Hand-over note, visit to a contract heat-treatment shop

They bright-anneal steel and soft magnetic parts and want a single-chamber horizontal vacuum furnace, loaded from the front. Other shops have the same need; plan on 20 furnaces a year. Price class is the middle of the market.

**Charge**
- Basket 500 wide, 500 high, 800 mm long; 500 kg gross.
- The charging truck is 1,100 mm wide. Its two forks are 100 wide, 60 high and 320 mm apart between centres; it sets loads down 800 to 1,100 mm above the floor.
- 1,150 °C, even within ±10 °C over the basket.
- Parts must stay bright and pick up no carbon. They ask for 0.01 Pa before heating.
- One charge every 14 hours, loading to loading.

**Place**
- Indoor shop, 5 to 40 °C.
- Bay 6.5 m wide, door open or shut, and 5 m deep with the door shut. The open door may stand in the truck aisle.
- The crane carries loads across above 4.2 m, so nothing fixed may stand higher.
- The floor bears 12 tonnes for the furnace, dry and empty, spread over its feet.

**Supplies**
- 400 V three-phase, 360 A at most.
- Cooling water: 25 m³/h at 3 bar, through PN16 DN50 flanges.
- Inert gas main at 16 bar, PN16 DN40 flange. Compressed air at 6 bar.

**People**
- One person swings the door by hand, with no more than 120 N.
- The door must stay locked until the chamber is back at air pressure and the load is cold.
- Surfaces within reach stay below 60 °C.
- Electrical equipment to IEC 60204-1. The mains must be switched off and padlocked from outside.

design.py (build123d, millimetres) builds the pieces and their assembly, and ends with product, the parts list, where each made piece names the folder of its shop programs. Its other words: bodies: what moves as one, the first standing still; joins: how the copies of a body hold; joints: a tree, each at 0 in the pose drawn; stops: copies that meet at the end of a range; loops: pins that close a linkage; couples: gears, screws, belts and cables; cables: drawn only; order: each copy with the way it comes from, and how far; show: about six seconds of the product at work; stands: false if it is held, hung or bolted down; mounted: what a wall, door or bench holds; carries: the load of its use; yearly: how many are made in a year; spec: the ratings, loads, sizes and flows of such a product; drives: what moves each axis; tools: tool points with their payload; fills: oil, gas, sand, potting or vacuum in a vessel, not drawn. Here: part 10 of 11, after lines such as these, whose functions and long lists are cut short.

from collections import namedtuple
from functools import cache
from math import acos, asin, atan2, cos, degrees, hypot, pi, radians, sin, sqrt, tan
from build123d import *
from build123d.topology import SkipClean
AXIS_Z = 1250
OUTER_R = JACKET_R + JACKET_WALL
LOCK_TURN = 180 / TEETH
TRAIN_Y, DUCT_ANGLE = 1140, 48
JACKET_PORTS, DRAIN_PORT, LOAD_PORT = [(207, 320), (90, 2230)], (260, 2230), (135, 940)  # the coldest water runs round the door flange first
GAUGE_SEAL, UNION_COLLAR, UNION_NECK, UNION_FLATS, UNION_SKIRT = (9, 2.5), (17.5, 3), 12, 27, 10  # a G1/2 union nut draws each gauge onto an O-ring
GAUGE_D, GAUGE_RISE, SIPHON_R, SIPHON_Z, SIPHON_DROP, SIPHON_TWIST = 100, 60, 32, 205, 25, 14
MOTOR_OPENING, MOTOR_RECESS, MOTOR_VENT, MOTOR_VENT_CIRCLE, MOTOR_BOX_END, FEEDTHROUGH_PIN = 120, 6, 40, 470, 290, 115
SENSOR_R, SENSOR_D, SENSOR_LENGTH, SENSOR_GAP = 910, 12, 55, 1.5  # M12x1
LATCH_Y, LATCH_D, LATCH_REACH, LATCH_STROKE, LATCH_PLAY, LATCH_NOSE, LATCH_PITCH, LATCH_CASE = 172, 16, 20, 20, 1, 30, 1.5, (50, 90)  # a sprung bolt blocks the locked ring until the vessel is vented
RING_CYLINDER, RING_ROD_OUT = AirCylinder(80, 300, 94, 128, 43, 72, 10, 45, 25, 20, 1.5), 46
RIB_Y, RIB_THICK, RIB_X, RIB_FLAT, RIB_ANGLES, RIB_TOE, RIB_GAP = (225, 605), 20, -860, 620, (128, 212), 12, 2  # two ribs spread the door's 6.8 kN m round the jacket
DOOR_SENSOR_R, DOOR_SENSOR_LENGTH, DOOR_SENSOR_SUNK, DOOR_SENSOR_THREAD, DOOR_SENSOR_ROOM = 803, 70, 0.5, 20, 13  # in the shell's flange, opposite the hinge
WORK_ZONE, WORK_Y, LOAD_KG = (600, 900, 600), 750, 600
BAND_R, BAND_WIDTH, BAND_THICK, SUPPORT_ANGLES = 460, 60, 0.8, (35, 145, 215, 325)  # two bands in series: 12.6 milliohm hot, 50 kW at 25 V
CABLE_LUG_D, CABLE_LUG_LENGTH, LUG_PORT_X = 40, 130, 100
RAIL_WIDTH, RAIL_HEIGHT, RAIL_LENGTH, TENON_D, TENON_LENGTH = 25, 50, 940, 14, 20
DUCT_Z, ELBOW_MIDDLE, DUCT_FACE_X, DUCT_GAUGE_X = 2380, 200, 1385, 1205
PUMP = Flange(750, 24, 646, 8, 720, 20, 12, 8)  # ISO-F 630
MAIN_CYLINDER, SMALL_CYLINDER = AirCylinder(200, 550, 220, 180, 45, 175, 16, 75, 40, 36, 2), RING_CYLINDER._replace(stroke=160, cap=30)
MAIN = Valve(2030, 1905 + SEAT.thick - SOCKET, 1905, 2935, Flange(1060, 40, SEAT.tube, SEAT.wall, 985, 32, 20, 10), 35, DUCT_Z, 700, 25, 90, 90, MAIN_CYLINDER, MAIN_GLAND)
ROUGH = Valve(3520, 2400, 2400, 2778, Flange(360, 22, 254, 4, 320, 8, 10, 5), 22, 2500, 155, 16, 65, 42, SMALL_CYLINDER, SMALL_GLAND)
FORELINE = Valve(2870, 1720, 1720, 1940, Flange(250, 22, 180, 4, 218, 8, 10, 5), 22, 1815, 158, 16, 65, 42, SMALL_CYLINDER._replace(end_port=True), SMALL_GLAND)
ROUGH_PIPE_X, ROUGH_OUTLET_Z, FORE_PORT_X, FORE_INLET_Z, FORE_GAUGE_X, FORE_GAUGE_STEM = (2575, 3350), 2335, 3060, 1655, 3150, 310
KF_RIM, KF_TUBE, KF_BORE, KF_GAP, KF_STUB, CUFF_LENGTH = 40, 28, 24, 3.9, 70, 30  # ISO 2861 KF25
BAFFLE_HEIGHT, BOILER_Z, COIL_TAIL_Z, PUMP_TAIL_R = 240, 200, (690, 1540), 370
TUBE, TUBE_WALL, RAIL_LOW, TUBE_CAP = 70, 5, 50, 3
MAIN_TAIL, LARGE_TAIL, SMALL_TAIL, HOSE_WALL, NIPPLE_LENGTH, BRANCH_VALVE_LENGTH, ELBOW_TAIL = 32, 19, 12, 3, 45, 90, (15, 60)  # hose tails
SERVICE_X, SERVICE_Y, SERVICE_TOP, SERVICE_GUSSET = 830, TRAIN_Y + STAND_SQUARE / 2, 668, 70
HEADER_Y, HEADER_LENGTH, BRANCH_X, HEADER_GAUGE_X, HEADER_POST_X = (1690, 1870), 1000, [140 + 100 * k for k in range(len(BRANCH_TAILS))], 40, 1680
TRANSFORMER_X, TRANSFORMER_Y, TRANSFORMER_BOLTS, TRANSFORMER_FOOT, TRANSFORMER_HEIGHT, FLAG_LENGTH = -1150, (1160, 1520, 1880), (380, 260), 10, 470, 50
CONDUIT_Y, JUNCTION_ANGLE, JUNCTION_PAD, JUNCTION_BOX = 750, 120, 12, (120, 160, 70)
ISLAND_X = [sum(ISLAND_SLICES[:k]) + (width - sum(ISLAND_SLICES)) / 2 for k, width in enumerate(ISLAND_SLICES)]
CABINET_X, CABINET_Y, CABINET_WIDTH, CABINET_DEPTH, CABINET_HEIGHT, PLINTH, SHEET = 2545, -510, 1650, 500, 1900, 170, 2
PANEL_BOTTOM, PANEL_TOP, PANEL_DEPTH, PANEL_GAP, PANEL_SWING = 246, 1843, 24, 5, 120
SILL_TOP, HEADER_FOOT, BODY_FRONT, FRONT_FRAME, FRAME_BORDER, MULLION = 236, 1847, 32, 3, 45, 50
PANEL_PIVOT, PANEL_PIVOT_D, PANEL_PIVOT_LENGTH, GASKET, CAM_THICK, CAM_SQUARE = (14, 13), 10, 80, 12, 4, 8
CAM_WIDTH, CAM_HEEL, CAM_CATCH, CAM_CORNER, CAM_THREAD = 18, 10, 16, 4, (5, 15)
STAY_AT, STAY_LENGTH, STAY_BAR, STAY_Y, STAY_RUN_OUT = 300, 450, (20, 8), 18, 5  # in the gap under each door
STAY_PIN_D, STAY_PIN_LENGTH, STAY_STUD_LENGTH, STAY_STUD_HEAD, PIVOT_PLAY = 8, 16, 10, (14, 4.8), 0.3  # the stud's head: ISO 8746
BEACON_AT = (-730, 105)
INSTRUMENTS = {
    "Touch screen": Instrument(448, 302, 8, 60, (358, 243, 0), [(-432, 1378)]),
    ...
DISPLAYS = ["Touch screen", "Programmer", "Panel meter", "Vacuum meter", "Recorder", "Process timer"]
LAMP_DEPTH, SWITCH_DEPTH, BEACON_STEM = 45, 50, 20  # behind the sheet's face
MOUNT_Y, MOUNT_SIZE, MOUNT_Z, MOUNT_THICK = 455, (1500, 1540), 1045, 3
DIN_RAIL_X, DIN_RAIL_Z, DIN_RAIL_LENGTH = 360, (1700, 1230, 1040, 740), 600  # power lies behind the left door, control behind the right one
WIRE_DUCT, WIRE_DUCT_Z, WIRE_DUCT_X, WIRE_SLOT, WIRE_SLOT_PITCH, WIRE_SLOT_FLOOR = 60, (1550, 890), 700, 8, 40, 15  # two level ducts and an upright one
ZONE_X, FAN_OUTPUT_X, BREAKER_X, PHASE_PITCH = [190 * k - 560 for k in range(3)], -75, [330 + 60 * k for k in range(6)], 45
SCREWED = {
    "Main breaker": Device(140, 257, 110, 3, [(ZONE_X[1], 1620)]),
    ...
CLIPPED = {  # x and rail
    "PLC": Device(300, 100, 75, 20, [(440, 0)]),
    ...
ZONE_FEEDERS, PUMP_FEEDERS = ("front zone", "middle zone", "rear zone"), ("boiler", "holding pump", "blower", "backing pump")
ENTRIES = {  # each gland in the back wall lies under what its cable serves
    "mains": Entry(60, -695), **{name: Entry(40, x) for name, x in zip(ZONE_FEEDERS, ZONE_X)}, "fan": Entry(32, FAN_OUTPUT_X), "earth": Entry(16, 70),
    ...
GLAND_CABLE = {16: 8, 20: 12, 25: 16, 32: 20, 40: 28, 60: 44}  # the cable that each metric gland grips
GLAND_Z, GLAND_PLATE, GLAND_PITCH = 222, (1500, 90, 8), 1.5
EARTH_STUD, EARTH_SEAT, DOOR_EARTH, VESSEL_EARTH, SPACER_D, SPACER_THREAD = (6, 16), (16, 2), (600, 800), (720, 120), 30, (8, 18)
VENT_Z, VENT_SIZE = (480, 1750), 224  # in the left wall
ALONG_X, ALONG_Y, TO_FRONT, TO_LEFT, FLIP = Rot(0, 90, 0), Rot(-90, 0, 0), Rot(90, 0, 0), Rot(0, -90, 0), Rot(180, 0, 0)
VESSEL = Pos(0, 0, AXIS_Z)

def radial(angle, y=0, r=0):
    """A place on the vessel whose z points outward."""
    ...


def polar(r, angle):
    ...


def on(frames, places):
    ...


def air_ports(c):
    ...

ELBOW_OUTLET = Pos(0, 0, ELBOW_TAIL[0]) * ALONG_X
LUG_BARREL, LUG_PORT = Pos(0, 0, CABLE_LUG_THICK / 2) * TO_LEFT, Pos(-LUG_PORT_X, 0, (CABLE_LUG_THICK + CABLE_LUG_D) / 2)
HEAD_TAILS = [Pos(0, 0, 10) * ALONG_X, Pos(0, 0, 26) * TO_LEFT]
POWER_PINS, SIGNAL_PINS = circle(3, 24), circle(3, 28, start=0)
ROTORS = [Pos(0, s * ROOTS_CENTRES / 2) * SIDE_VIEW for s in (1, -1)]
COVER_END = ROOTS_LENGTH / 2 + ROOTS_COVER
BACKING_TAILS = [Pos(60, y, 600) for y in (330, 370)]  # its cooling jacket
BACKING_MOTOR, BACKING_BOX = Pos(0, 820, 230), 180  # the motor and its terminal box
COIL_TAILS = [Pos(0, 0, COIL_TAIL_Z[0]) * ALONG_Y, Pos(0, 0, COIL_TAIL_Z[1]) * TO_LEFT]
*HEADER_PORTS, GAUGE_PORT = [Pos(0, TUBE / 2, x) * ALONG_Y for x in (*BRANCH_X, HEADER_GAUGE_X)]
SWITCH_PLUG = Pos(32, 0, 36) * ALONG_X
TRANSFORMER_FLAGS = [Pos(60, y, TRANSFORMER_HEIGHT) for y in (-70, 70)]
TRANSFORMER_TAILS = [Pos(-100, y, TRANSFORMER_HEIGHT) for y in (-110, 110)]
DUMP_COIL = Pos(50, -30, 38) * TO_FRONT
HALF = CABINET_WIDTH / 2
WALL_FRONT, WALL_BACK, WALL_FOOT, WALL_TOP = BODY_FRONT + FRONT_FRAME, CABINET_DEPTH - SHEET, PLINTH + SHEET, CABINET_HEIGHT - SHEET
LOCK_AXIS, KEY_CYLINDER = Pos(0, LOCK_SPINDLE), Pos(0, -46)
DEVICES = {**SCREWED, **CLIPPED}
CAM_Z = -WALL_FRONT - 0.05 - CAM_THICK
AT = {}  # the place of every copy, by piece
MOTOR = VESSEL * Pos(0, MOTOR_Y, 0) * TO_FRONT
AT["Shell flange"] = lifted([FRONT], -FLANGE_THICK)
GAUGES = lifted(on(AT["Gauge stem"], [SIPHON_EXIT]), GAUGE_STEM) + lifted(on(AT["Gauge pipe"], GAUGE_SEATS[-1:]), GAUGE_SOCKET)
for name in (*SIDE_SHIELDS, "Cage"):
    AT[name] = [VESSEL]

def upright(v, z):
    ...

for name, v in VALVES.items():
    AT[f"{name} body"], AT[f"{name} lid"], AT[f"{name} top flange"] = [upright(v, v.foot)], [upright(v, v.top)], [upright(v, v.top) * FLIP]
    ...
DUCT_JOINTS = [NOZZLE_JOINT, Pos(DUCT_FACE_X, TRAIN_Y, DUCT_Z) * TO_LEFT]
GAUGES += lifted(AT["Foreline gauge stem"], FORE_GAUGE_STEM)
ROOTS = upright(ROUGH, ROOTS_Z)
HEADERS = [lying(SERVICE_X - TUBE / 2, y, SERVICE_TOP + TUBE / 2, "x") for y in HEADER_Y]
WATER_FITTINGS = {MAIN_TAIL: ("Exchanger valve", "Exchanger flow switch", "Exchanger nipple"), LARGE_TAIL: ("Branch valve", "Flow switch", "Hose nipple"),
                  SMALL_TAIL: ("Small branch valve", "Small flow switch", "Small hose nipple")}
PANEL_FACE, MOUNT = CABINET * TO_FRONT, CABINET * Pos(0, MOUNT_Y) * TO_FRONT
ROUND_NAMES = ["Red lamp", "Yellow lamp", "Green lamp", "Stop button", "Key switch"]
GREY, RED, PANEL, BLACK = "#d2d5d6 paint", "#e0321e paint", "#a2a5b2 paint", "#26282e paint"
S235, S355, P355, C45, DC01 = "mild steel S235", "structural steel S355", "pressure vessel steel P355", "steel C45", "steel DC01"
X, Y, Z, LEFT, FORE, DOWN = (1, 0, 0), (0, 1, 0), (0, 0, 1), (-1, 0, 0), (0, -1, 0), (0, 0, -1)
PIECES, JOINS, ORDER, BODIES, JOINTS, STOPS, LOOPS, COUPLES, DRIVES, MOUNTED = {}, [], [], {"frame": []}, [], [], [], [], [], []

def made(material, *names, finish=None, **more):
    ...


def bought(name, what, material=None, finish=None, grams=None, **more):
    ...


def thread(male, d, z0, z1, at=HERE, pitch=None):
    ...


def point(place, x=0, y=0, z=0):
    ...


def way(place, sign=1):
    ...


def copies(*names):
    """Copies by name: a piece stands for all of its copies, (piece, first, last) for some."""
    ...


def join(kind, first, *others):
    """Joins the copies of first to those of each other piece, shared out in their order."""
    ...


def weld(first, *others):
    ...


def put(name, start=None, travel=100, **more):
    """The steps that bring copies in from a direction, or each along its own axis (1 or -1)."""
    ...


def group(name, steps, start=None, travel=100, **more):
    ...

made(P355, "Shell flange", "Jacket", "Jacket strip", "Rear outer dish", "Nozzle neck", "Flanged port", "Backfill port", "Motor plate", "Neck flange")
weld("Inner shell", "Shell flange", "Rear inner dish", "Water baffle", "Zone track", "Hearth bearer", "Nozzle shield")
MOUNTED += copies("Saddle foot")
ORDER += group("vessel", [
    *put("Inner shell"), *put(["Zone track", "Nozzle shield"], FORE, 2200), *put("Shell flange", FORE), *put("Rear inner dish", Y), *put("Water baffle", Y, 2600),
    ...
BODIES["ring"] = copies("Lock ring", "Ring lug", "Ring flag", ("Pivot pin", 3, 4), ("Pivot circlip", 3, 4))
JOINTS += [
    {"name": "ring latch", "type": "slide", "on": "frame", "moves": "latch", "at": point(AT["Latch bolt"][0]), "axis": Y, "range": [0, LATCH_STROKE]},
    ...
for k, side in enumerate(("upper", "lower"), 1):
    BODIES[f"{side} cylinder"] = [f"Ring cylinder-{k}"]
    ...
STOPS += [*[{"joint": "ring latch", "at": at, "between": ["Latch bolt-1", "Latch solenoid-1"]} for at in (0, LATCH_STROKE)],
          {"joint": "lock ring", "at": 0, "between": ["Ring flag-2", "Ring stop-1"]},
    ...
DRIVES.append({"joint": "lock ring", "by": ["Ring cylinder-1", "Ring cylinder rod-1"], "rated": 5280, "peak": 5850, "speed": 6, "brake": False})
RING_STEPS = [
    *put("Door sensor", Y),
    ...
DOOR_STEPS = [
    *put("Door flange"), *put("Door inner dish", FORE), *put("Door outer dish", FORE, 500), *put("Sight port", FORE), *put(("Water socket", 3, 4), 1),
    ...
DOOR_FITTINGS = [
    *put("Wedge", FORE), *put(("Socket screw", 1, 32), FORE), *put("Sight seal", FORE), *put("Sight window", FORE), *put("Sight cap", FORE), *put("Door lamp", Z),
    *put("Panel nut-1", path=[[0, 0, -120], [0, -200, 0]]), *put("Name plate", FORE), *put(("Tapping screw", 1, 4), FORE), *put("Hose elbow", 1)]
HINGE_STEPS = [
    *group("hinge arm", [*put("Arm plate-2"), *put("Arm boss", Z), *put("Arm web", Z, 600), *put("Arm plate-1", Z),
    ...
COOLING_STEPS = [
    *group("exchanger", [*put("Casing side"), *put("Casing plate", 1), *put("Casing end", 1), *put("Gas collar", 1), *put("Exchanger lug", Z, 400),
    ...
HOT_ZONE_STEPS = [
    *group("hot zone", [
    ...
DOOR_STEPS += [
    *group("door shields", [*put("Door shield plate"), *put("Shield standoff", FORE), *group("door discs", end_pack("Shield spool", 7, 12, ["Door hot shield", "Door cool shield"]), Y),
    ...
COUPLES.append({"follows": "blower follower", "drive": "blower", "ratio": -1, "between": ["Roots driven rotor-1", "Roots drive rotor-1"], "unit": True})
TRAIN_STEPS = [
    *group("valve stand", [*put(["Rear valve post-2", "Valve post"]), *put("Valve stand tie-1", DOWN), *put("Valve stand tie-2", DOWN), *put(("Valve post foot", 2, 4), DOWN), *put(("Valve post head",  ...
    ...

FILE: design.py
STAND_STEPS = [
    *group("service stand", [
        *put(("Service post", 1, 4)), *put("Service arm", LEFT), *put(["Service rail", "Floor rail"], X), *put("Tube cap-5", Z), *put(("Service gusset", 1, 2), X), *put("Service gusset-3", FORE),
        *[step for k, name in enumerate(("Supply header", "Return header"), 1)
          for step in group(name.lower(), [*put(name), *put(f"Tube cap-{k + 5}", LEFT), *put(f"Water flange-{k}", X)], Z, 150)]], X, 500),
    *group("transformer table", [*put(("Service post", 5, 8)), *put("Shelf tie", DOWN), *put("Transformer shelf", Z)], LEFT, 300)]
SERVICE_STEPS = [
    *put("Water gauge", Z, 30), *put([name for names in WATER_FITTINGS.values() for name in names[:2]], Z), *put("Transformer", Z, 600), *put("Transformer bolt", Z),
    *put("Air plate", Y), *put(("Socket screw", 39, 40), 1), *put(["Air service unit", "Valve island"], Y), *put("Junction box", 1), *put(("Socket screw", 33, 38), 1), *put("Earth nut-3", 1, 30),
    *put("Gauge seal", Z, 30), *[step for k in range(1, len(GAUGES) + 1) for step in put([f"Gauge {part}-{k}" for part in ("case", "nut")], path=[[0, 0, UNION_SKIRT + 1], [0, -100, 0]])]]

# Cabinet: spot- and stitch-welded, then powder coated
made(DC01, "Cabinet floor", "Cabinet roof", "Right wall", "Left wall", "Back wall", "Front frame", "Cabinet sill", "Left door", "Right door", finish=PANEL)
made(S235, "Plate spacer", "Gland plate", finish=PANEL)
made(DC01, "Cabinet header", finish=RED)
made(DC01, "Plinth channel", "Plinth end", finish=BLACK)
made("galvanised steel DX51D", "Mounting plate", finish="zinc steel")
for name, (what, case, display, grams) in {
        "Touch screen": ("touch panel 17 inch, 24 V 30 W", "#2c4644", "#2a86b0", 5200), "Programmer": ("temperature programmer, 24 V 8 W", "#34344c", "#e0204c", 450),
        "Panel meter": ("moving-iron panel meter", "#6c7088", "#dfe4f4", 220), "Vacuum meter": ("vacuum gauge controller, four heads, four set-point relays, 24 V 30 W", "#bcc0d2", "#30303c", 1800),
        "Recorder": ("six-channel recorder, 24 V 15 W", "#77708c", "#d5dcee", 1900), "Zone controller": ("temperature controller 96 x 96, 24 V 5 W", "#352c42", None, 300),
        "Hour counter": ("hour and batch counter, 24 V 2 W", "#33304c", None, 200), "Process timer": ("process timer 96 x 96, 24 V 3 W", "#44405c", "#b4b2c8", 300),
        "Limit controller": ("over-temperature cut-out 72 x 72, 24 V 4 W", "#352c42", None, 220)}.items():
    bought(name, what, "PC V0", f"{case} plastic", grams)
    if name in DISPLAYS:
        bought(f"{name} display", what, "PC V0", f"{display} plastic", 20)
        join("glue", f"{name} display", name)

for name, colour in (("Red lamp", "#f07888"), ("Yellow lamp", "#e0b830"), ("Green lamp", "#48b4ac")):
    bought(name, f"pilot lamp 22, LED 24 V, {name.split()[0].lower()}", "PC V0", f"{colour} plastic", 25, threads=thread(True, 22, 0, -LAMP_DEPTH, pitch=1))
bought("Stop button", "emergency stop 22, two NC contacts", "PC V0", "#d8402c plastic", 60, threads=thread(True, 22, 0, -SWITCH_DEPTH, pitch=1))
bought("Key switch", "key selector switch 22", "PC V0", "#30304c plastic", 70, threads=thread(True, 22, 0, -SWITCH_DEPTH, pitch=1))
bought("Beacon base", "warning beacon with buzzer, 24 V 5 W", "ABS", "#e4dce4 plastic", 250, threads=thread(True, 22, 0, -BEACON_STEM, pitch=1))
bought("Beacon dome", PIECES["Beacon base"]["bought"], "PC", "#e0143c plastic", 80)
bought("Lock case", "quarter-turn cabinet lock with key-locked lever, 36 x 138", "PA6-GF30", "#55505c paint", 90)
bought("Lock handle", PIECES["Lock case"]["bought"], "zinc alloy", BLACK, 120, threads=thread(False, CAM_THREAD[0], CAM_Z + 0.5, CAM_Z + CAM_THREAD[1]))
bought("Cam screw", "ISO7045 M5x12")
bought("Isolator plate", "padlockable side rotary handle with shaft 10 square, for a 400 A breaker", "PA6-GF30", "#e8c020 plastic", 150)
bought("Isolator handle", PIECES["Isolator plate"]["bought"], "steel", "#c0281e plastic", 520)
made(S235, "Lock cam", finish="zinc steel")
made(S235, "Door stay", finish="blackened steel")
bought("Stay stud", f"round-head grooved pin {STAY_PIN_D} x {STAY_STUD_LENGTH}, ISO 8746", S235, "zinc steel")
bought("Stay pin", f"grooved pin {STAY_PIN_D} x {STAY_PIN_LENGTH}, ISO 8740", S235, "zinc steel")
for name, (what, grams) in {
        "Main breaker": ("moulded-case breaker 400 A with side rotary drive and IP20 terminal covers", 6800),
        "Heater contactor": ("contactor 3-pole 265 A, coil 230 V, with IP20 terminal covers", 6500),
        "Control transformer": ("control transformer 400 V to 230 V, 250 VA, fused, with rail clip", 3600),
        "Heat relay": ("coupling relay with force-guided contacts 6 A, coil 24 V", 90),
        "Thyristor controller": ("thyristor power controller 400 V 150 A with semiconductor fuse, IP20", 6000), "Fan inverter": ("frequency inverter 22 kW 400 V with safe torque off and thermistor input, IP20", 12000),
        "PLC": ("PLC, 24 V, 40 inputs, 32 outputs", 900), "Power supply": ("power supply 24 V 20 A", 1300), "Safety relay": ("two-channel stop relay, five safety contacts, 45 wide, 24 V", 250),
        "Motor breaker": ("circuit breaker 3-pole", 350), "Pump contactor": ("contactor 3-pole 25 A, coil 24 V", 450),
        "Earth block": ("protective-earth distribution block, 185 mm2 and ten ways, bonded to its rail", 700),
        "Terminal row": ("row of 24 four-tier feed-through and earth terminals", 900)}.items():
    bought(name, what, "PA6-GF30 V0", "dark grey plastic" if name in SCREWED else "light grey plastic", grams)
bought("DIN rail", f"DIN rail 35 x 7.5 x {DIN_RAIL_LENGTH}", "galvanised steel DX51D", "zinc steel")
bought("Wire duct", f"slotted wiring duct {WIRE_DUCT} x {WIRE_DUCT} x {DIN_RAIL_LENGTH}", "PVC", "grey plastic")
bought("Door gasket", "self-adhesive foam strip 12 x 30", "foam", "black rubber")
bought("Door pivot", f"ISO2338 {PANEL_PIVOT_D}x{PANEL_PIVOT_LENGTH}")  # of weldable steel; the weld is ground flush
bought("Pivot spacer", "nylon spacer 10 x 16 x 10", "PA6", "black plastic")
bought("Filter fan", "cabinet filter fan 24 V 12 W", "ABS V0", "light grey plastic", 900)
for d in GLAND_CABLE:
    bought(f"M{d} cable gland", f"cable gland M{d}x{GLAND_PITCH} with strain relief", "PA6", "grey plastic", threads=thread(True, d, 0, -12, pitch=GLAND_PITCH))
bought("Earth stud", "earthing weld stud M6 x 14 with flange 16, steel 4.8, copper plated", S235, "copper plated steel", 6, threads=thread(True, EARTH_STUD[0], EARTH_SEAT[1], EARTH_STUD[1]))
bought("Earth nut", "ISO4032 M6")
bought("Plate bolt", "ISO4017 M8x16")
bought("Rail screw", "ISO7045 M5x8")
bought("Device screw", "ISO4762 M6x10")
for name in copies("Plinth channel"):
    weld(name, "Plinth end", "Cabinet floor")
for name in ("Left wall", "Right wall"):
    weld(name, "Cabinet floor", "Cabinet roof", "Back wall", "Front frame")
weld("Cabinet sill", "Front frame", ("Door pivot", 1, 2))
weld("Cabinet header", ("Door pivot", 3, 4))
join("press", "Stay stud", "Door stay")
join("press", "Stay pin", "Door stay")
weld("Back wall", "Plate spacer", "Gland plate")
MOUNTED += copies("Plinth channel")
for stud, name in zip(copies("Earth stud"), ("Left door", "Right door", "Rear leg web-2")):
    weld(stud, name)
join("glue", "Door gasket", "Front frame")
join("snap", "Filter fan", "Left wall")
join("snap", "Isolator plate", "Left wall")
BODIES["isolator handle"] = copies("Isolator handle")
JOINTS.append({"name": "isolator", "type": "hinge", "on": "frame", "moves": "isolator handle", "at": point(AT["Isolator plate"][0]), "axis": LEFT, "range": [0, 90],
               "holds_by": copies("Isolator plate", "Isolator handle")})
for name, d in CLIPPED.items():
    join("snap", name, f"DIN rail-{d.places[0][1] + 1}")
PANEL_STEPS = []
for k, (side, sign) in enumerate((("left", -1), ("right", 1)), 1):
    door, handle = f"{side.title()} door-1", f"Lock handle-{k}"
    fitted = [name for name, i in INSTRUMENTS.items() if sign * i.places[0][0] > 0]
    for name in (*fitted, f"Lock case-{k}"):
        join("snap", name, door)
    BODIES[f"{side} door"] = copies(door, f"Lock case-{k}", f"Earth stud-{k}", f"Earth nut-{k}", *fitted, *[f"{name} display" for name in fitted if name in DISPLAYS],
                                    *([*ROUND_NAMES, ("Panel nut", 2, 6)] if sign < 0 else []))
    BODIES[f"{side} handle"] = [handle, f"Lock cam-{k}", f"Cam screw-{k}"]
    BODIES[f"{side} stay"] = stay, stud, pin = [f"Door stay-{k}", f"Stay stud-{k}", f"Stay pin-{k}"]
    JOINTS += [
        {"name": f"{side} cabinet door", "type": "hinge", "on": "frame", "moves": f"{side} door", "at": point(AT["Pivot spacer"][k - 1]), "axis": [0, 0, sign],
         "range": [0, PANEL_SWING], "after": {f"{side} lock": 90}, "holds_by": "hand"},
        {"name": f"{side} lock", "type": "hinge", "on": f"{side} door", "moves": f"{side} handle", "at": point(AT["Lock case"][k - 1] * LOCK_AXIS), "axis": [0, sign, 0],
         "range": [0, 90], "holds_by": [f"Lock case-{k}", handle]},
        {"name": f"{side} stay", "type": "hinge", "on": f"{side} door", "moves": f"{side} stay", "at": point(AT["Stay stud"][k - 1]), "axis": Z}]
    LOOPS.append({"between": ["frame", f"{side} stay"], "type": "slot", "at": point(AT["Stay pin"][k - 1], z=STAY_BAR[1]), "axis": Z, "along": X})
    STOPS.append({"joint": f"{side} cabinet door", "at": PANEL_SWING, "between": [pin, "Cabinet sill-1"]})
    PANEL_STEPS += group(f"{side} cabinet door", [
        *put(door), *put(stay, DOWN), *put(stud, Z, 30), *put(pin, DOWN, 30),
        *put(f"Earth stud-{k}", Y), *put(f"Earth nut-{k}", Y), *put([f"Lock case-{k}", handle], FORE), *put(f"Lock cam-{k}", Y), *put(f"Cam screw-{k}", Y),
        *[step for name in fitted for copy in copies(name) for step in put([copy, copy.replace("-", " display-")] if name in DISPLAYS else copy, FORE, 220)],
        *(put(ROUND_NAMES, FORE) + put(("Panel nut", 2, 6), Y) if sign < 0 else [])], path=[[0, 0, 10.3], [20 * sign, 0, 0], [0, -300, 0]])
CABINET_STEPS = group("cabinet", [
    *put("Cabinet floor"), *put("Plinth channel", DOWN), *put("Plinth end", DOWN, 200), *put(["Left wall", "Right wall"], Z), *put("Back wall", Y), *put("Plate spacer", FORE),
    *put("Front frame", FORE), *put("Cabinet roof", Z), *put("Gland plate", Y),
    *group("sill", [*put("Cabinet sill"), *put(("Door pivot", 1, 2), Z)], FORE),
    *put("Mounting plate", way(Rot(0, 0, -20) * ALONG_X), 1500, turn={"at": point(MOUNT, -MOUNT_SIZE[0] / 2, MOUNT_Z), "axis": Z, "angle": -20}),
    *put("Door gasket", FORE), *put("Pivot spacer", Z), *put("Plate bolt", FORE), *put(["DIN rail", "Wire duct", *SCREWED], FORE, 600),
    *put("Rail screw", FORE), *put("Device screw", FORE), *put(list(CLIPPED), FORE, 600), *put([f"M{d} cable gland" for d in GLAND_CABLE], Y),
    *put("Filter fan", LEFT), *put(["Isolator plate", "Isolator handle"], LEFT, 450), *put(["Beacon base", "Beacon dome"], Z), *put("Panel nut-7", DOWN, 30),
    *PANEL_STEPS,
    *group("header", [*put("Cabinet header"), *put(("Door pivot", 3, 4), DOWN)], Z), *put(("Tapping screw", 5, 7), Z)], FORE, 600)


ORDER += [*STAND_STEPS, *COOLING_STEPS, *HOT_ZONE_STEPS, *RING_STEPS,
          *group("furnace door", DOOR_STEPS + DOOR_FITTINGS, FORE, 500, turn={"at": point(VESSEL), "axis": Y, "angle": LOCK_TURN}),
          *HINGE_STEPS, *TRAIN_STEPS, *SERVICE_STEPS, *CABINET_STEPS]
MAIN_HOSE_D, HOSE_D, SMALL_HOSE_D = (tail + 2 * HOSE_WALL for tail in (MAIN_TAIL, LARGE_TAIL, SMALL_TAIL))
HOSE_BEND = 10  # the least bend radius, in diameters
AIR_TUBE_D, LEAD_CABLE_D, LYING_R = 8, 6, OUTER_R + 16
MAIN_AIR_TUBE_D = 12  # bore 9, for the main cylinder
RED_HOSE, DARK_HOSE, SHEATH, AIR_TUBE, EARTH = "#a01c3c rubber", "#34303e rubber", "black rubber", "#b4b8cc plastic", "#7cb030 plastic"


def line(d, finish, *stops, body="frame", moving=0, hanging=None, bend=400):
    """A cable or hose through corners, each bent as widely as there is room; the first few may ride on a moving body, and one may hang free."""
    p = [Vector(*stop) for stop in stops]
    ways = [(b - a).normalized() for a, b in zip(p, p[1:])]
    turns = [0, *[tan(radians(a.get_angle(b)) / 2) for a, b in zip(ways, ways[1:])], 0]
    radii = [0.97 * (b - a).length / max(s + t, 0.01) for a, b, s, t in zip(p, p[1:], turns, turns[1:])]
    path = [(0, p[0], ways[0])]
    for k in range(1, len(p) - 1):
        reach = min(turns[k] * min(radii[k - 1], radii[k]), bend)
        path += [(k, p[k] - ways[k - 1] * reach, ways[k - 1]), (k, p[k] + ways[k] * reach, ways[k])] if reach > 1 else [(k, p[k], ways[k])]
    path.append((len(p), p[-1], ways[-1]))
    return {"d": d, "finish": finish, "through": [[body if k < moving else "frame", [round(v, 1) for v in at], [round(v, 3) for v in to]] for k, at, to in path if k != hanging]}


def out(place, z, lead, x=0, y=0):
    """A tail or terminal, and the straight run before it."""
    return [point(place, x, y, z), point(place, x, y, z + lead)]


def into(*tail, **offset):
    return out(*tail, **offset)[::-1]


def around(r, y, first, last):
    steps = int(abs(last - first) // 30) + 1
    step = (last - first) / steps
    return [point(VESSEL * radial(first + k * step, y, r / cos(radians(step / 2)))) for k in range(steps + 1)]


def link(finish, first, second):
    """A small hose between two tails side by side, which swells into a loop of the least radius."""
    a, b, ahead = Vector(*point(first, z=NIPPLE_LENGTH)), Vector(*point(second, z=NIPPLE_LENGTH)), first.z_axis.direction
    r = 1.04 * HOSE_BEND * SMALL_HOSE_D
    side, swell = (a - b).normalized(), r - (a - b).length / 2
    angle = acos(1 - swell / (2 * r))
    reach, length = r * tan(angle / 2), 2 * r * sin(angle)
    halves = [[p, p + ahead * reach, p + ahead * (length - reach) + side * s, p + ahead * (length + r) + side * s] for p, s in ((a, swell), (b, -swell))]
    return line(SMALL_HOSE_D, finish, *halves[0], *halves[1][::-1])


def supply(k, lead=280):
    return into(HEADERS[0] * HEADER_PORTS[k], BRANCH_VALVE_LENGTH, lead)


def drain(k, lead=280):
    return into(HEADERS[1] * HEADER_PORTS[k], BRANCH_VALVE_LENGTH, lead)


def under(lane):
    """From the left side under the vessel, and up between the headers."""
    y = HEADER_Y[0] + 38 + 26 * lane
    return [*around(LYING_R, y, 245, 312), (SERVICE_X + 60, y, 1060 + 15 * lane)]


def cable_d(name):
    return GLAND_CABLE[ENTRIES[name].thread]


def through_gland(name, lead):
    gland = AT["Gland plate"][0] * Pos(ENTRIES[name].x, 0)
    return [*into(gland, 55, lead), point(gland)]


def floor_lane(name, x, y):
    """Along the floor behind the cabinet, as far as the cable's gland."""
    return [(at, y, cable_d(name) / 2) for at in (x, CABINET_X + ENTRIES[name].x)]


def over_rail(x, r):
    """A cable of that radius climbs over the service stand's floor rail."""
    return [(x, SERVICE_Y + y, r + z) for y, z in ((330, 0), (90, TUBE), (-90, TUBE), (-330, 0))]


def feeder(name, *stops, finish=SHEATH):
    """A cable that ends by rising from the floor into its gland."""
    return line(cable_d(name), finish, *stops, (CABINET_X + ENTRIES[name].x, 340, cable_d(name) / 2), *through_gland(name, 90))


def to_island(k):
    return into(AT["Valve island"][0], 75, 130 + 8 * k, x=ISLAND_X[k // 2], y=30 * (k % 2) - 15)


def to_junction(x, side):
    return into(AT["Junction box"][0] * Pos(x, 0, JUNCTION_BOX[2] / 2) * Rot(-90 * side, 0, 0), JUNCTION_BOX[1] / 2, 70)


def air_tubes(name, k, c, first, route, d=AIR_TUBE_D, **more):
    """A cylinder's two tubes, and beside them the lead of its reed switches."""
    lanes = [[Vector(x, y + (d + 2) * i, z) + Vector(x, 0, z - AXIS_Z).normalized() * (d + 1) * i for x, y, z in route] for i in range(3)]
    switches = AT[name][k] * Pos(0, 0, -c.cap - 20) * ALONG_Y
    return [*[line(d, AIR_TUBE, *out(AT[name][k] * port, 18, 170 if i and c.end_port else 7.5 * d), *lanes[i], *to_island(first + i), **more) for i, port in enumerate(air_ports(c))],
            line(4, AIR_TUBE, *out(switches, 0.55 * c.bore, 80), *lanes[2], *into(AT["Valve island"][0] * Pos(10 * first - 60, 0, 20) * ALONG_Y, 60, 90), **more)]


HEADS, TRAFOS, PUMP_AXIS, BACKING = AT["Water head"], AT["Transformer"], upright(MAIN, 0), AT["Backing pump"][0]
DOOR_TAILS, TRAFO_TAILS, TRAFO_FLAGS = on(AT["Hose elbow"], [ELBOW_OUTLET]), on(TRAFOS, TRANSFORMER_TAILS), on(TRAFOS, TRANSFORMER_FLAGS)
BAFFLE_TAIL = AT["Cooled baffle"][0] * Pos(0, 0, BAFFLE_HEIGHT / 2) * ALONG_Y
LOAD_NOZZLE = AT["Gas nozzle"][11]
SWITCH_PLUGS = on(on(HEADERS[1:], HEADER_PORTS), [SWITCH_PLUG])
BEHIND = TRAIN_Y + 620  # the lane behind the vacuum train
BEHIND_RIB = RIB_Y[1] + RIB_THICK + 25
ROUND_DUCT = [*[point(DUCT_JOINTS[1], *polar(385, a), -85) for a in range(15, -166, -30)], (1480, 1080, 1500), (1640, 1100, 20)]

WATER_HOSES = [
    *[line(SMALL_HOSE_D, RED_HOSE, *out(head * HEAD_TAILS[0], NIPPLE_LENGTH, 285 - 19 * k), (330 - 19 * k, y, AXIS_Z + 930), *around(LYING_R + 60 + 22 * (k % 2), y, 38, 14),
           *(drain if k % 2 else supply)(k // 2, 200)) for k, head in enumerate(HEADS) for y in [HEADER_Y[1] + 90 + 19 * k]],
    line(HOSE_D, DARK_HOSE, *out(AT["Jacket elbow"][0] * ELBOW_OUTLET, ELBOW_TAIL[1], 100), *[point(VESSEL * radial(JACKET_PORTS[0][0], y, r)) for y, r in ((RIB_Y[1] - 20, 855), (1160, 855))],
         (-420, 1720, 330), *around(LYING_R, 1728, 280, 322), (820, 1728, 1110), *supply(3, 280)),
    line(HOSE_D, RED_HOSE, *out(AT["Hose nipple"][0], NIPPLE_LENGTH, 270), (480, 2200, 2370), (1200, 1950, 1500), *drain(3)),
    line(SMALL_HOSE_D, DARK_HOSE, *out(DOOR_TAILS[0], ELBOW_TAIL[1], 120), (-540, -190, 700), (-790, -190, 660), (-1100, -190, 330), (-1110, 290, 690), (-600, 950, 550),
         *under(2), *supply(4), body="door", moving=4, hanging=4),
    line(SMALL_HOSE_D, DARK_HOSE, *out(DOOR_TAILS[1], ELBOW_TAIL[1], 120), *around(800, -150, 122, 180), (-800, -150, 640), (-1080, -150, 330), (-1075, 290, 690), (-570, 950, 540),
         *under(1), *drain(4), body="door", moving=6, hanging=6),
    line(SMALL_HOSE_D, DARK_HOSE, *out(TRAFO_TAILS[0], NIPPLE_LENGTH, 200), (-870, 1030, 1390), (-860, 1280, 480), *under(3), *supply(5, 340)),
    *[link(DARK_HOSE, a, b) for a, b in zip(TRAFO_TAILS[1::2], TRAFO_TAILS[2::2])],
    line(SMALL_HOSE_D, DARK_HOSE, *out(TRAFO_TAILS[-1], NIPPLE_LENGTH, 200), (-870, 2010, 1390), (-850, 1790, 620), *under(4), *drain(5, 340)),
    line(SMALL_HOSE_D, DARK_HOSE, *out(AT["Small hose nipple"][0], NIPPLE_LENGTH, 260), (950, 2650, 850), (1400, 2250, 1250), *supply(6, 420)),
    line(SMALL_HOSE_D, RED_HOSE, *out(AT["Small hose nipple"][1], NIPPLE_LENGTH, 260), (950, 2600, 1600), (1300, 2150, 1050), *drain(6, 220)),
    line(MAIN_HOSE_D, DARK_HOSE, *out(AT["Exchanger nipple"][0], NIPPLE_LENGTH, 400), (1300, 3185, 1000), (1950, 2500, 1330), *supply(8, 520)),
    line(MAIN_HOSE_D, RED_HOSE, *out(AT["Exchanger nipple"][1], NIPPLE_LENGTH, 400), (1150, 3185, 1500), *drain(8, 370)),
    line(SMALL_HOSE_D, RED_HOSE, *out(BAFFLE_TAIL, PUMP_TAIL_R, 260), *supply(7, 450)),
    line(SMALL_HOSE_D, RED_HOSE, *out(BAFFLE_TAIL, -PUMP_TAIL_R, -190), (1440, 580, 1640), *into(PUMP_AXIS * COIL_TAILS[1], PUMP_TAIL_R, 220)),
    line(SMALL_HOSE_D, RED_HOSE, *out(PUMP_AXIS * COIL_TAILS[0], PUMP_TAIL_R, 350), (2200, 1950, 9), (3000, 1950, 9), (3100, 1660, 850),
         *into(BACKING * BACKING_TAILS[0], NIPPLE_LENGTH, 205)),
    line(SMALL_HOSE_D, RED_HOSE, *out(BACKING * BACKING_TAILS[1], NIPPLE_LENGTH, 205), (3100, 1700, 850), (3000, 2000, 9), (2100, 2200, 9), (1700, 2250, 1050), *drain(7, 300))]
WATER_PIPES = [line(SMALL_TAIL, "copper", *out(head * HEAD_TAILS[1], NIPPLE_LENGTH, LUG_PORT_X - NIPPLE_LENGTH), point(lug * LUG_PORT))
               for head, lug in zip(HEADS, AT["Cable lug"])]  # soldered elbows that lead each electrode's water on into its cable

AIR_LINES = [
    *air_tubes("Main cylinder", 0, MAIN_CYLINDER, 0, [(MAIN.x - 60, TRAIN_Y + 260, MAIN.top + 110), (MAIN.x - 60, BEHIND, MAIN.top + 110), (MAIN.x - 100, BEHIND, 1400)], MAIN_AIR_TUBE_D),
    *air_tubes("Roughing cylinder", 0, SMALL_CYLINDER, 2, [(ROUGH.x, TRAIN_Y + 240, ROUGH.top + 60), (ROUGH.x - 50, TRAIN_Y + 240, 2140), (ROUGH.x - 60, TRAIN_Y + 240, 2020),
                                                           (MAIN.x + 300, TRAIN_Y + 480, 2020), (MAIN.x, BEHIND, 1700)]),
    *air_tubes("Foreline cylinder", 0, SMALL_CYLINDER, 4, [(FORELINE.x - 20, TRAIN_Y + 200, FORELINE.top + 50), (FORELINE.x - 60, BEHIND - 200, 1500)]),
    *air_tubes("Ring cylinder", 0, RING_CYLINDER, 6, [(400, -40, 2125), (330, 200, 2120), (150, 450, 2040), *around(LYING_R, 2112, 80, -10), (1500, 2040, 1100), (1880, 2020, 1080)], body="upper cylinder", moving=2),
    *air_tubes("Ring cylinder", 1, RING_CYLINDER, 8, [(-420, -40, 375), (-430, 90, 350), (-520, 110, 215), (-540, 560, 225), (-450, 1000, 500), *around(LYING_R, 1615, 245, 325), (1500, 1585, 1050), (1790, 1600, 1080), (1810, 1770, 1080)],
               body="lower cylinder", moving=2),
    *[line(AIR_TUBE_D, AIR_TUBE, *out(valve, 270, 80), *around(LYING_R + 40 + 10 * k, 2115 + 10 * k, 115, -10), (1500, 2075 + 10 * k, 1080), (1850, 2060 + 10 * k, 1060), *to_island(10 + 2 * k)) for k, valve in enumerate(AT["Gas valve"])],
    line(AIR_TUBE_D, AIR_TUBE, *out(AT["Holding valve"][0], 140, 200), *to_island(14)),
    line(12, AIR_TUBE, *out(AT["Air service unit"][0] * Pos(0, 0, 20) * ALONG_X, 75, 128)),
    line(32, "stainless", *out(AT["Hose cuff"][0], CUFF_LENGTH, 160), *into(AT["Hose cuff"][1], CUFF_LENGTH, 700))]
POWER_CABLES = [
    *[line(36, SHEATH, *out(lug * LUG_BARREL, CABLE_LUG_LENGTH, 220), *into(flag, FLAG_LENGTH, 620))
      for lug, flag in zip(AT["Cable lug"], TRAFO_FLAGS)],
    *[feeder(name, *out(TRAFOS[k] * Pos(0, 100 - 100 * k, 150) * ALONG_X, 165, 180), (-800, y, 470), *around(LYING_R + 50, y, 245, 300), (900, y, 440), (1150, y, 90),
             (x, 1350, 90), (x, 1050, 14), *floor_lane(name, x, 470 + 34 * k)) for k, name in enumerate(ZONE_FEEDERS) for x, y in [(1330 + 40 * k, 1530 + 32 * k)]],
    feeder("fan", *out(AT["Motor feedthrough"][0], 80, 220), (500, 3500, 300), (1050, 2600, 10), (1470, 2100, 10), *over_rail(1470, 10), *floor_lane("fan", 1470, 572)),
    *[line(d, "white plastic", *out(AT["Motor feedthrough"][0] * pin, -FEEDTHROUGH_PIN, -lead - 12 * k), *into(MOTOR, -MOTOR_BOX_END, -370, x=3 * pin.position.X + 2 * pin.position.Y, y=rise))
      for d, pins, lead, rise in ((8, POWER_PINS, 75, 232), (3, SIGNAL_PINS, 25, 252)) for k, pin in enumerate(pins)],  # phases, earth and thermistors, in PTFE
    feeder("boiler", *out(PUMP_AXIS * Pos(0, 0, BOILER_Z + 40) * TO_FRONT, PUMP.rim / 2, 60), (2230, 714, 8), (CABINET_X + ENTRIES["boiler"].x, 714, 30)),
    feeder("holding pump", *out(AT["Holding pump"][0], 225, 110, x=110), (3000, 1500, 6)),
    feeder("blower", *out(ROOTS * ROTORS[0] * Pos(0, 0, -COVER_END - 200) * ALONG_X, 190, 110), (3080, 1450, 8)),
    feeder("backing pump", *out(BACKING * BACKING_MOTOR, BACKING_BOX, 370), (ROUGH.x + 190, 1300, 700), (ROUGH.x + 190, 900, 520), (ROUGH.x - 200, 850, 230))]
SIGNAL_CABLES = [
    feeder("junction box", *out(AT["Junction box"][0] * Pos(0, 0, JUNCTION_BOX[2] / 2) * ALONG_X, JUNCTION_BOX[0] / 2, 100), *around(OUTER_R + 25, CONDUIT_Y, 88, -34),
           (690, SERVICE_Y + 60, SERVICE_TOP + 40), (700, SERVICE_Y + 200, 480), (1200, SERVICE_Y + 210, 140), (1570, SERVICE_Y + 100, 130), (1570, 1050, 22), (1570, 795, 22),
           *floor_lane("junction box", 1570, 640)),
    *[line(LEAD_CABLE_D, SHEATH, *out(probe, 85, 50), *to_junction(20 * k - 40, side)) for k, (probe, side) in enumerate(zip(AT["Thermocouple"][1:], (-1, -1, 1)))],
    line(LEAD_CABLE_D, SHEATH, *out(AT["Thermocouple"][0] * Pos(0, 0, 50) * TO_LEFT, 22, 130), (900, 690, 1540), *around(LYING_R, CONDUIT_Y - 35, 30, 78),
         *around(LYING_R, CONDUIT_Y - 30, 86, 100), point(VESSEL * radial(110, 600, LYING_R + 20)), *to_junction(40, -1)),
    *[line(LEAD_CABLE_D, SHEATH, *out(gauge * Pos(0, 0, GAUGE_RISE) * ALONG_Y, 7.5, 50), point(gauge, 25, 70, -40 if k == 4 else -170), around(LYING_R, CONDUIT_Y - 20, 18 + k, 19)[0])
      for k, gauge in enumerate(GAUGES[:5])],  # they run on inside the conduit
    *[line(3, "stainless", *out(AT["Load feedthrough"][0], -KF_STUB - 20, -50, y=4 * s), *into(LOAD_NOZZLE, BAND_R - 40, 240, y=4 * s),
           *into(AT["Hearth rail"][0], RAIL_HEIGHT, 150, y=300 * s)) for s in (-1, 1)],  # load thermocouples, laid on the hearth
    line(LEAD_CABLE_D, SHEATH, *out(AT["Load feedthrough"][0], 62, 60), *to_junction(-30, 1)),
    line(LEAD_CABLE_D, SHEATH, *out(AT["Door sensor"][0], DOOR_SENSOR_LENGTH, 35), *around(OUTER_R + 8, 105, 20, 40), *around(OUTER_R + 8, 105, 60, 80),
         *[point(VESSEL * radial(a, y, LYING_R)) for a, y in ((97, 105), (103, 105), (104, 400))], *to_junction(55, -1)),
    line(LEAD_CABLE_D, SHEATH, *out(AT["Latch solenoid"][0], LATCH_CASE[1], 50), *to_junction(10, -1)),
    *[line(LEAD_CABLE_D, SHEATH, *out(sensor, SENSOR_LENGTH, 50), *to_junction(20 * k, -1)) for k, sensor in enumerate(AT["Ring sensor"])],
    line(LEAD_CABLE_D, SHEATH, *out(AT["Door lamp"][0], -20, -50), (-280, -290, 1880), *around(790, -185, 135, 185), (-830, -190, 640), (-1040, -120, 420), (-1050, 250, 640),
         (-950, BEHIND_RIB, 800), *around(LYING_R, BEHIND_RIB, 190, 150), point(VESSEL * radial(134, BEHIND_RIB, LYING_R + 55)), point(VESSEL * radial(128, RIB_Y[1] - 25, LYING_R + 45)),
         *to_junction(-50, -1), body="door", moving=7, hanging=7),
    feeder("valve island", *out(AT["Valve island"][0] * Pos(0, 0, 20) * TO_FRONT, 60, 150), (2450, BEHIND - 100, 500), (2450, 1400, 6), (2815, 900, 6)),
    feeder("dump valve", *out(AT["Air service unit"][0] * DUMP_COIL, 45, 200), (2490, BEHIND - 40, 380), (2480, 1400, 4), (2845, 900, 4)),
    feeder("backing gauge", *out(AT["Pirani head"][2], 125, 70), (2860, 760, 4)),
    line(10, RED_HOSE, *out(AT["Pirani head"][0] * Pos(0, 0, 55) * ALONG_X, 16.5, 60), (DUCT_FACE_X + 85, TRAIN_Y + 60, DUCT_Z + 490), (DUCT_FACE_X + 85, TRAIN_Y + 200, DUCT_Z + 372),
         *ROUND_DUCT[:1]),
    feeder("duct gauge", *ROUND_DUCT, (1640, 790, 20), (1640, 690, 20), (1800, 690, 20), *floor_lane("duct gauge", 1900, 690), finish=DARK_HOSE),  # the conduit in which the duct gauge's lead runs on
    feeder("ion gauge", *out(AT["Ion head"][0], 150, 90), (2460, BEHIND, 1500), (2510, 1400, 4), (2905, 900, 4)),
    feeder("riser gauge", *out(AT["Pirani head"][1], 125, 70), (ROUGH.x - 20, 1560, 1250), (2850, 1560, 1000), (2780, 1400, 4), (2950, 900, 4)),
    *[line(LEAD_CABLE_D, SHEATH, *start, *into(AT["Valve island"][0] * Pos(20 + 20 * k, 0, 20) * TO_FRONT, 60, 90)) for k, start in enumerate((
        [*out(GAUGES[5] * Pos(0, 0, GAUGE_RISE) * ALONG_Y, 7.5, 50), (FORE_GAUGE_X, TRAIN_Y + 110, FORELINE.port), (2750, BEHIND - 120, 900)],
        [*out(AT["Water gauge"][0] * Pos(0, 0, GAUGE_RISE) * ALONG_Y, 7.5, 50), (1000, HEADER_Y[0] + 50, 750), (1680, HEADER_Y[0] + 50, 750), (1800, HEADER_Y[0] + 50, 790),
         (1810, HEADER_Y[0] - 100, 820)],
        [*out(SWITCH_PLUGS[-1], 0, 40), (1900, HEADER_Y[1] + 70, 860)]))],
    *[line(4, SHEATH, *out(a, 0, 40, y=-3), *into(b, 0, 40, y=3)) for a, b in zip(SWITCH_PLUGS, SWITCH_PLUGS[1:])]]


# Wiring in the cabinet
PHASES, CORES, CONTROL, AC_CONTROL = (-PHASE_PITCH, 0, PHASE_PITCH), ("#6b4226 plastic", "black plastic", "grey plastic"), "#24408e plastic", "#c02020 plastic"
WIRE_LAYERS = [WIRE_SLOT_FLOOR + 3 + 4.5 * k for k in range(9)]  # how far in front of the plate each control wire lies
POLES, FEED_LAYERS = (-18, 0, 18), (12, 23, 34)  # the rail breakers' terminals, and the layers of their 25 mm2 feed
UPPER_RUN, LOWER_RUN = WIRE_DUCT_Z
PHASE_RUNS, FEED_RUN, JUMPER_RUN, SUPPLY_RUN, INVERTER_RUN, COIL_RUN = (985, 940, 985), 1335, 1305, 1145, 1115, 960  # the heights at which power wires cross the plate
MAINS_CORE_D, CONTROL_D, LOOM_D, LOOM_X, EARTH_D = 22, 4, 14, 640, cable_d("earth")
DELTA = ((0, 1), (0, 2), (1, 2))  # the two phases of each zone


def on_plate(depth, *stops):
    """Stops are x and height; a third number takes the place of the depth."""
    return [point(MOUNT, *(*stop, depth)[:3]) for stop in stops]


def wire(d, finish, depth, *stops):
    return line(d, finish, *on_plate(depth, *stops), bend=4 * d)


def terminal(name, side, k=0, x=0):
    """An upper (1) or lower (-1) terminal of a device on the mounting plate."""
    at = AT[name][k].position
    return at.X - CABINET_X + x, at.Z + side * DEVICES[name].height / 2


def across(start, height, end):
    """Up or down to that height, along it, and on to the end."""
    return [start, (start[0], height), (end[0], height), end] if abs(start[0] - end[0]) > 1 else [start, end]


def ducted(start, end):
    """From the top rail through all three ducts."""
    return [start, (start[0], UPPER_RUN), *across((WIRE_DUCT_X, UPPER_RUN), LOWER_RUN, end)]


def at_slot(stop):
    return WIRE_SLOT_PITCH * round(stop[0] / WIRE_SLOT_PITCH), stop[1]


def to_gland(name):
    return [(ENTRIES[name].x, GLAND_Z), (ENTRIES[name].x, GLAND_Z, MOUNT_Y - CABINET_DEPTH - GLAND_PLATE[2])]


def over_floor(d, x, depth, end):
    """Along the cabinet's floor from x, and up to a terminal on the lowest rail."""
    return on_plate(22, (x, WALL_FOOT + d / 2, depth), (end[0], WALL_FOOT + d / 2, depth), (end[0], end[1] - 140), end)


def door_back(name, k=0):
    depth = INSTRUMENTS[name].depth if name in INSTRUMENTS else LAMP_DEPTH if "lamp" in name else SWITCH_DEPTH
    return AT[name][k] * Pos(0, 0, -depth) * Rot(0, 180, 0)


def door_loom(body, *backs):
    """Leads from back to back of a door's devices, row by row."""
    leads = []
    for a, b in zip(backs, backs[1:]):
        behind, side = max(a.position.Y, b.position.Y) + 25, 5 if a.position.X > b.position.X else -5
        leads.append(line(5, CONTROL, *out(a, 0, behind - a.position.Y, side, -4), *into(b, 0, behind - b.position.Y, -side, 4), body=body, moving=5, bend=20))
    return leads


MAINS_PIT = (CABINET_X + ENTRIES["mains"].x, 230)  # where the works' cable rises from the floor

POWER_WIRES = [
    line(cable_d("mains"), SHEATH, (*MAINS_PIT, 0), (*MAINS_PIT, GLAND_Z), *through_gland("mains", 10)),
    *[wire(MAINS_CORE_D, CORES[k], 60, *across(top, top[1] + 70 + 25 * k, (ENTRIES["mains"].x + 25 - 25 * k, 450)), *to_gland("mains"))
      for k, x in enumerate(PHASES) for top in [terminal("Main breaker", 1, x=x)]],
    # heating
    *[wire(MAINS_CORE_D, core, 60, terminal("Main breaker", -1, x=x), terminal("Heater contactor", 1, x=x)) for core, x in zip(CORES, PHASES)],
    *[wire(14, CORES[phase], 70 + 20 * k, *across(terminal("Heater contactor", -1, x=PHASES[phase]), PHASE_RUNS[phase], terminal("Thyristor controller", 1, k, x)))
      for k, pair in enumerate(DELTA) for phase, x in zip(pair, PHASES[::2])],
    *[wire(cable_d(name), SHEATH, 90, terminal("Thyristor controller", -1, k), *to_gland(name)) for k, name in enumerate(ZONE_FEEDERS)],
    # the row of breakers, and what each of them feeds
    *[wire(10, CORES[i], FEED_LAYERS[i], *across(terminal("Main breaker", -1, x=PHASES[i]), FEED_RUN, terminal("Motor breaker", 1, x=POLES[i] - 4))) for i in range(3)],
    *[wire(10, CORES[i], FEED_LAYERS[i], *across(terminal("Motor breaker", 1, k, POLES[i] - 2), JUMPER_RUN, terminal("Motor breaker", 1, k + 1, POLES[i] + 2)))
      for k in range(5) for i in range(3)],
    wire(6, SHEATH, 45, *across(terminal("Motor breaker", -1), SUPPLY_RUN, terminal("Power supply", -1))),
    wire(6, SHEATH, 30, *across(terminal("Motor breaker", -1), SUPPLY_RUN, terminal("Control transformer", -1, x=44))),
    wire(5, AC_CONTROL, 25, terminal("Control transformer", -1, x=20), terminal("Heat relay", 1)),
    wire(5, AC_CONTROL, 25, *across(terminal("Heat relay", -1, x=-6), COIL_RUN, terminal("Heater contactor", -1, x=60))),
    wire(cable_d("fan"), SHEATH, 50, *across(terminal("Motor breaker", -1, 1), INVERTER_RUN, terminal("Fan inverter", -1, x=30))),
    wire(cable_d("fan"), SHEATH, 70, (FAN_OUTPUT_X, terminal("Fan inverter", -1)[1]), *to_gland("fan")),
    *[wire(5, core, 40, terminal("Motor breaker", -1, k + 2, x), terminal("Pump contactor", 1, k, x)) for k in range(4) for core, x in zip(CORES, POLES)],
    *[wire(cable_d(name), SHEATH, 70, terminal("Pump contactor", -1, k), *to_gland(name)) for k, name in enumerate(PUMP_FEEDERS)]]

BEACON_FOOT = (BEACON_AT[0], CABINET_HEIGHT - BEACON_STEM, MOUNT_Y - BEACON_AT[1])
FAN_TERMINALS = [(35 - HALF, z, MOUNT_Y - (WALL_FRONT + WALL_BACK + VENT_SIZE) / 2) for z in VENT_Z]
BOX_TERMINAL = terminal("Terminal row", -1, x=-112)
FROM_TOP_RAIL = [
    *[(terminal(name, -1), terminal("Terminal row", 1, x=20 + WIRE_SLOT_PITCH * k)) for k, name in enumerate(("Power supply", "Safety relay", "PLC"))],
    *[(terminal("PLC", -1, x=WIRE_SLOT_PITCH * slot), at_slot(terminal("Pump contactor", -1, k))) for k, slot in enumerate((-2, -1, 1, 2))],
    (terminal("Safety relay", -1), terminal("Heat relay", -1)), (terminal("Safety relay", -1), at_slot(terminal("Pump contactor", -1, 3, -20)))]
FROM_TERMINAL_ROW = [
    *[[terminal("Thyristor controller", 1, k)] for k in range(3)],
    *[[fan[:2], fan] for fan in FAN_TERMINALS],
    [(BEACON_FOOT[0], HEADER_FOOT), (BEACON_FOOT[0], HEADER_FOOT, BEACON_FOOT[2]), BEACON_FOOT],
    [terminal("Fan inverter", -1, x=-60)]]
CONTROL_WIRES = [
    *[wire(CONTROL_D, CONTROL, 40, *across(terminal("Power supply", 1, x=x), DIN_RAIL_Z[0] + rise, terminal(name, 1))) for name, x, rise in (("PLC", -8, 100), ("Safety relay", 8, 85))],
    wire(CONTROL_D, CONTROL, 52, *across(terminal("Safety relay", 1, x=12), DIN_RAIL_Z[0] + 115, terminal("Fan inverter", 1, x=60))),  # safe torque off
    *[wire(CONTROL_D, CONTROL, 56, *across(terminal("Pump contactor", -1, k, 20), DIN_RAIL_Z[2] - 75, terminal("Pump contactor", -1, k + 1, -12))) for k in range(3)],  # the coils' common
    *[wire(CONTROL_D, CONTROL, WIRE_LAYERS[k], *ducted(start, end)) for k, (start, end) in enumerate(FROM_TOP_RAIL)],
    *[wire(CONTROL_D, CONTROL, WIRE_LAYERS[k], *across(terminal("Terminal row", 1, x=WIRE_SLOT_PITCH * (k % 3) - 100), LOWER_RUN, first), *rest)
      for k, (first, *rest) in enumerate(FROM_TERMINAL_ROW)],
    # to the machine
    wire(LOOM_D, SHEATH, 40, BOX_TERMINAL, (BOX_TERMINAL[0], 560), (ENTRIES["junction box"].x, 400), *to_gland("junction box")),
    *[wire(8, SHEATH, 40, (ENTRIES[name].x, BOX_TERMINAL[1]), *to_gland(name)) for name in ("duct gauge", "valve island", "dump valve", "backing gauge", "ion gauge", "riser gauge")],
    # to the doors: each loom hangs down beside the hinge and lies slack on the floor
    *[line(LOOM_D, SHEATH, *out(door_back(name), 0, 60, x, -40), *[point(PANEL_FACE, s * LOOM_X, z, -150) for z in (900, 760)],
           *over_floor(LOOM_D, s * LOOM_X, 230, terminal("Terminal row", -1, x=60 * s)), body=body, moving=4, bend=140)
      for name, x, body, s in (("Touch screen", 205, "left door", -1), ("Recorder", 0, "right door", 1))],
    *door_loom("left door", *map(door_back, ("Green lamp", "Yellow lamp", "Red lamp", "Stop button", "Touch screen", "Key switch", "Programmer"))),
    *door_loom("right door", *[door_back("Panel meter", k) for k in range(4)], *map(door_back, ("Recorder", "Vacuum meter", "Hour counter", "Process timer", "Limit controller")),
               *[door_back("Zone controller", k) for k in (2, 1, 0)])]

EARTH_LUGS = on(AT["Earth stud"], [Pos(0, 0, 6) * ALONG_Y])
EARTH_LEADS = [
    line(16, EARTH, *on_plate(20, *to_gland("mains"))[::-1], *over_floor(16, ENTRIES["mains"].x, 150, terminal("Earth block", -1, x=-15)), bend=80),
    *[line(EARTH_D, EARTH, *out(lug, 3, 50), *over_floor(EARTH_D, s * DOOR_EARTH[0], 190, terminal("Earth block", -1, x=25 + 12 * s)), body=body, moving=2, bend=140)
      for lug, body, s in zip(EARTH_LUGS, ("left door", "right door"), (-1, 1))],
    wire(EARTH_D, EARTH, 22, (ENTRIES["earth"].x, terminal("Earth block", -1)[1]), *to_gland("earth")),
    feeder("earth", *out(EARTH_LUGS[2], 3, 50), (900, 2400, 120), (1510, 2300, EARTH_D / 2), *over_rail(1510, EARTH_D / 2), (1510, 780, EARTH_D / 2),
           *floor_lane("earth", 1510, 598), finish=EARTH)]

product = {
    "name": "Single-chamber horizontal vacuum annealing furnace",
    "yearly": 20,
    "pieces": PIECES,
    "bodies": BODIES,
    "joins": JOINS,
    "joints": JOINTS,
    "stops": STOPS,
    "loops": LOOPS,
    "couples": COUPLES,
    "drives": DRIVES,
    "tools": [{"on": "Hearth rail-2", "at": point(AT["Hearth rail"][1], z=RAIL_HEIGHT), "payload_kg": LOAD_KG}],
    "carries": [{"on": copies("Hearth rail"), "newtons": round(9.81 * LOAD_KG)}],
    "fills": [{"in": "Diffusion pump-1", "of": "mineral oil", "litres": 6}, {"in": "Roots gear case-1", "of": "mineral oil", "litres": 1}],
    "stands": False,  # anchored to the floor
    "mounted": MOUNTED,
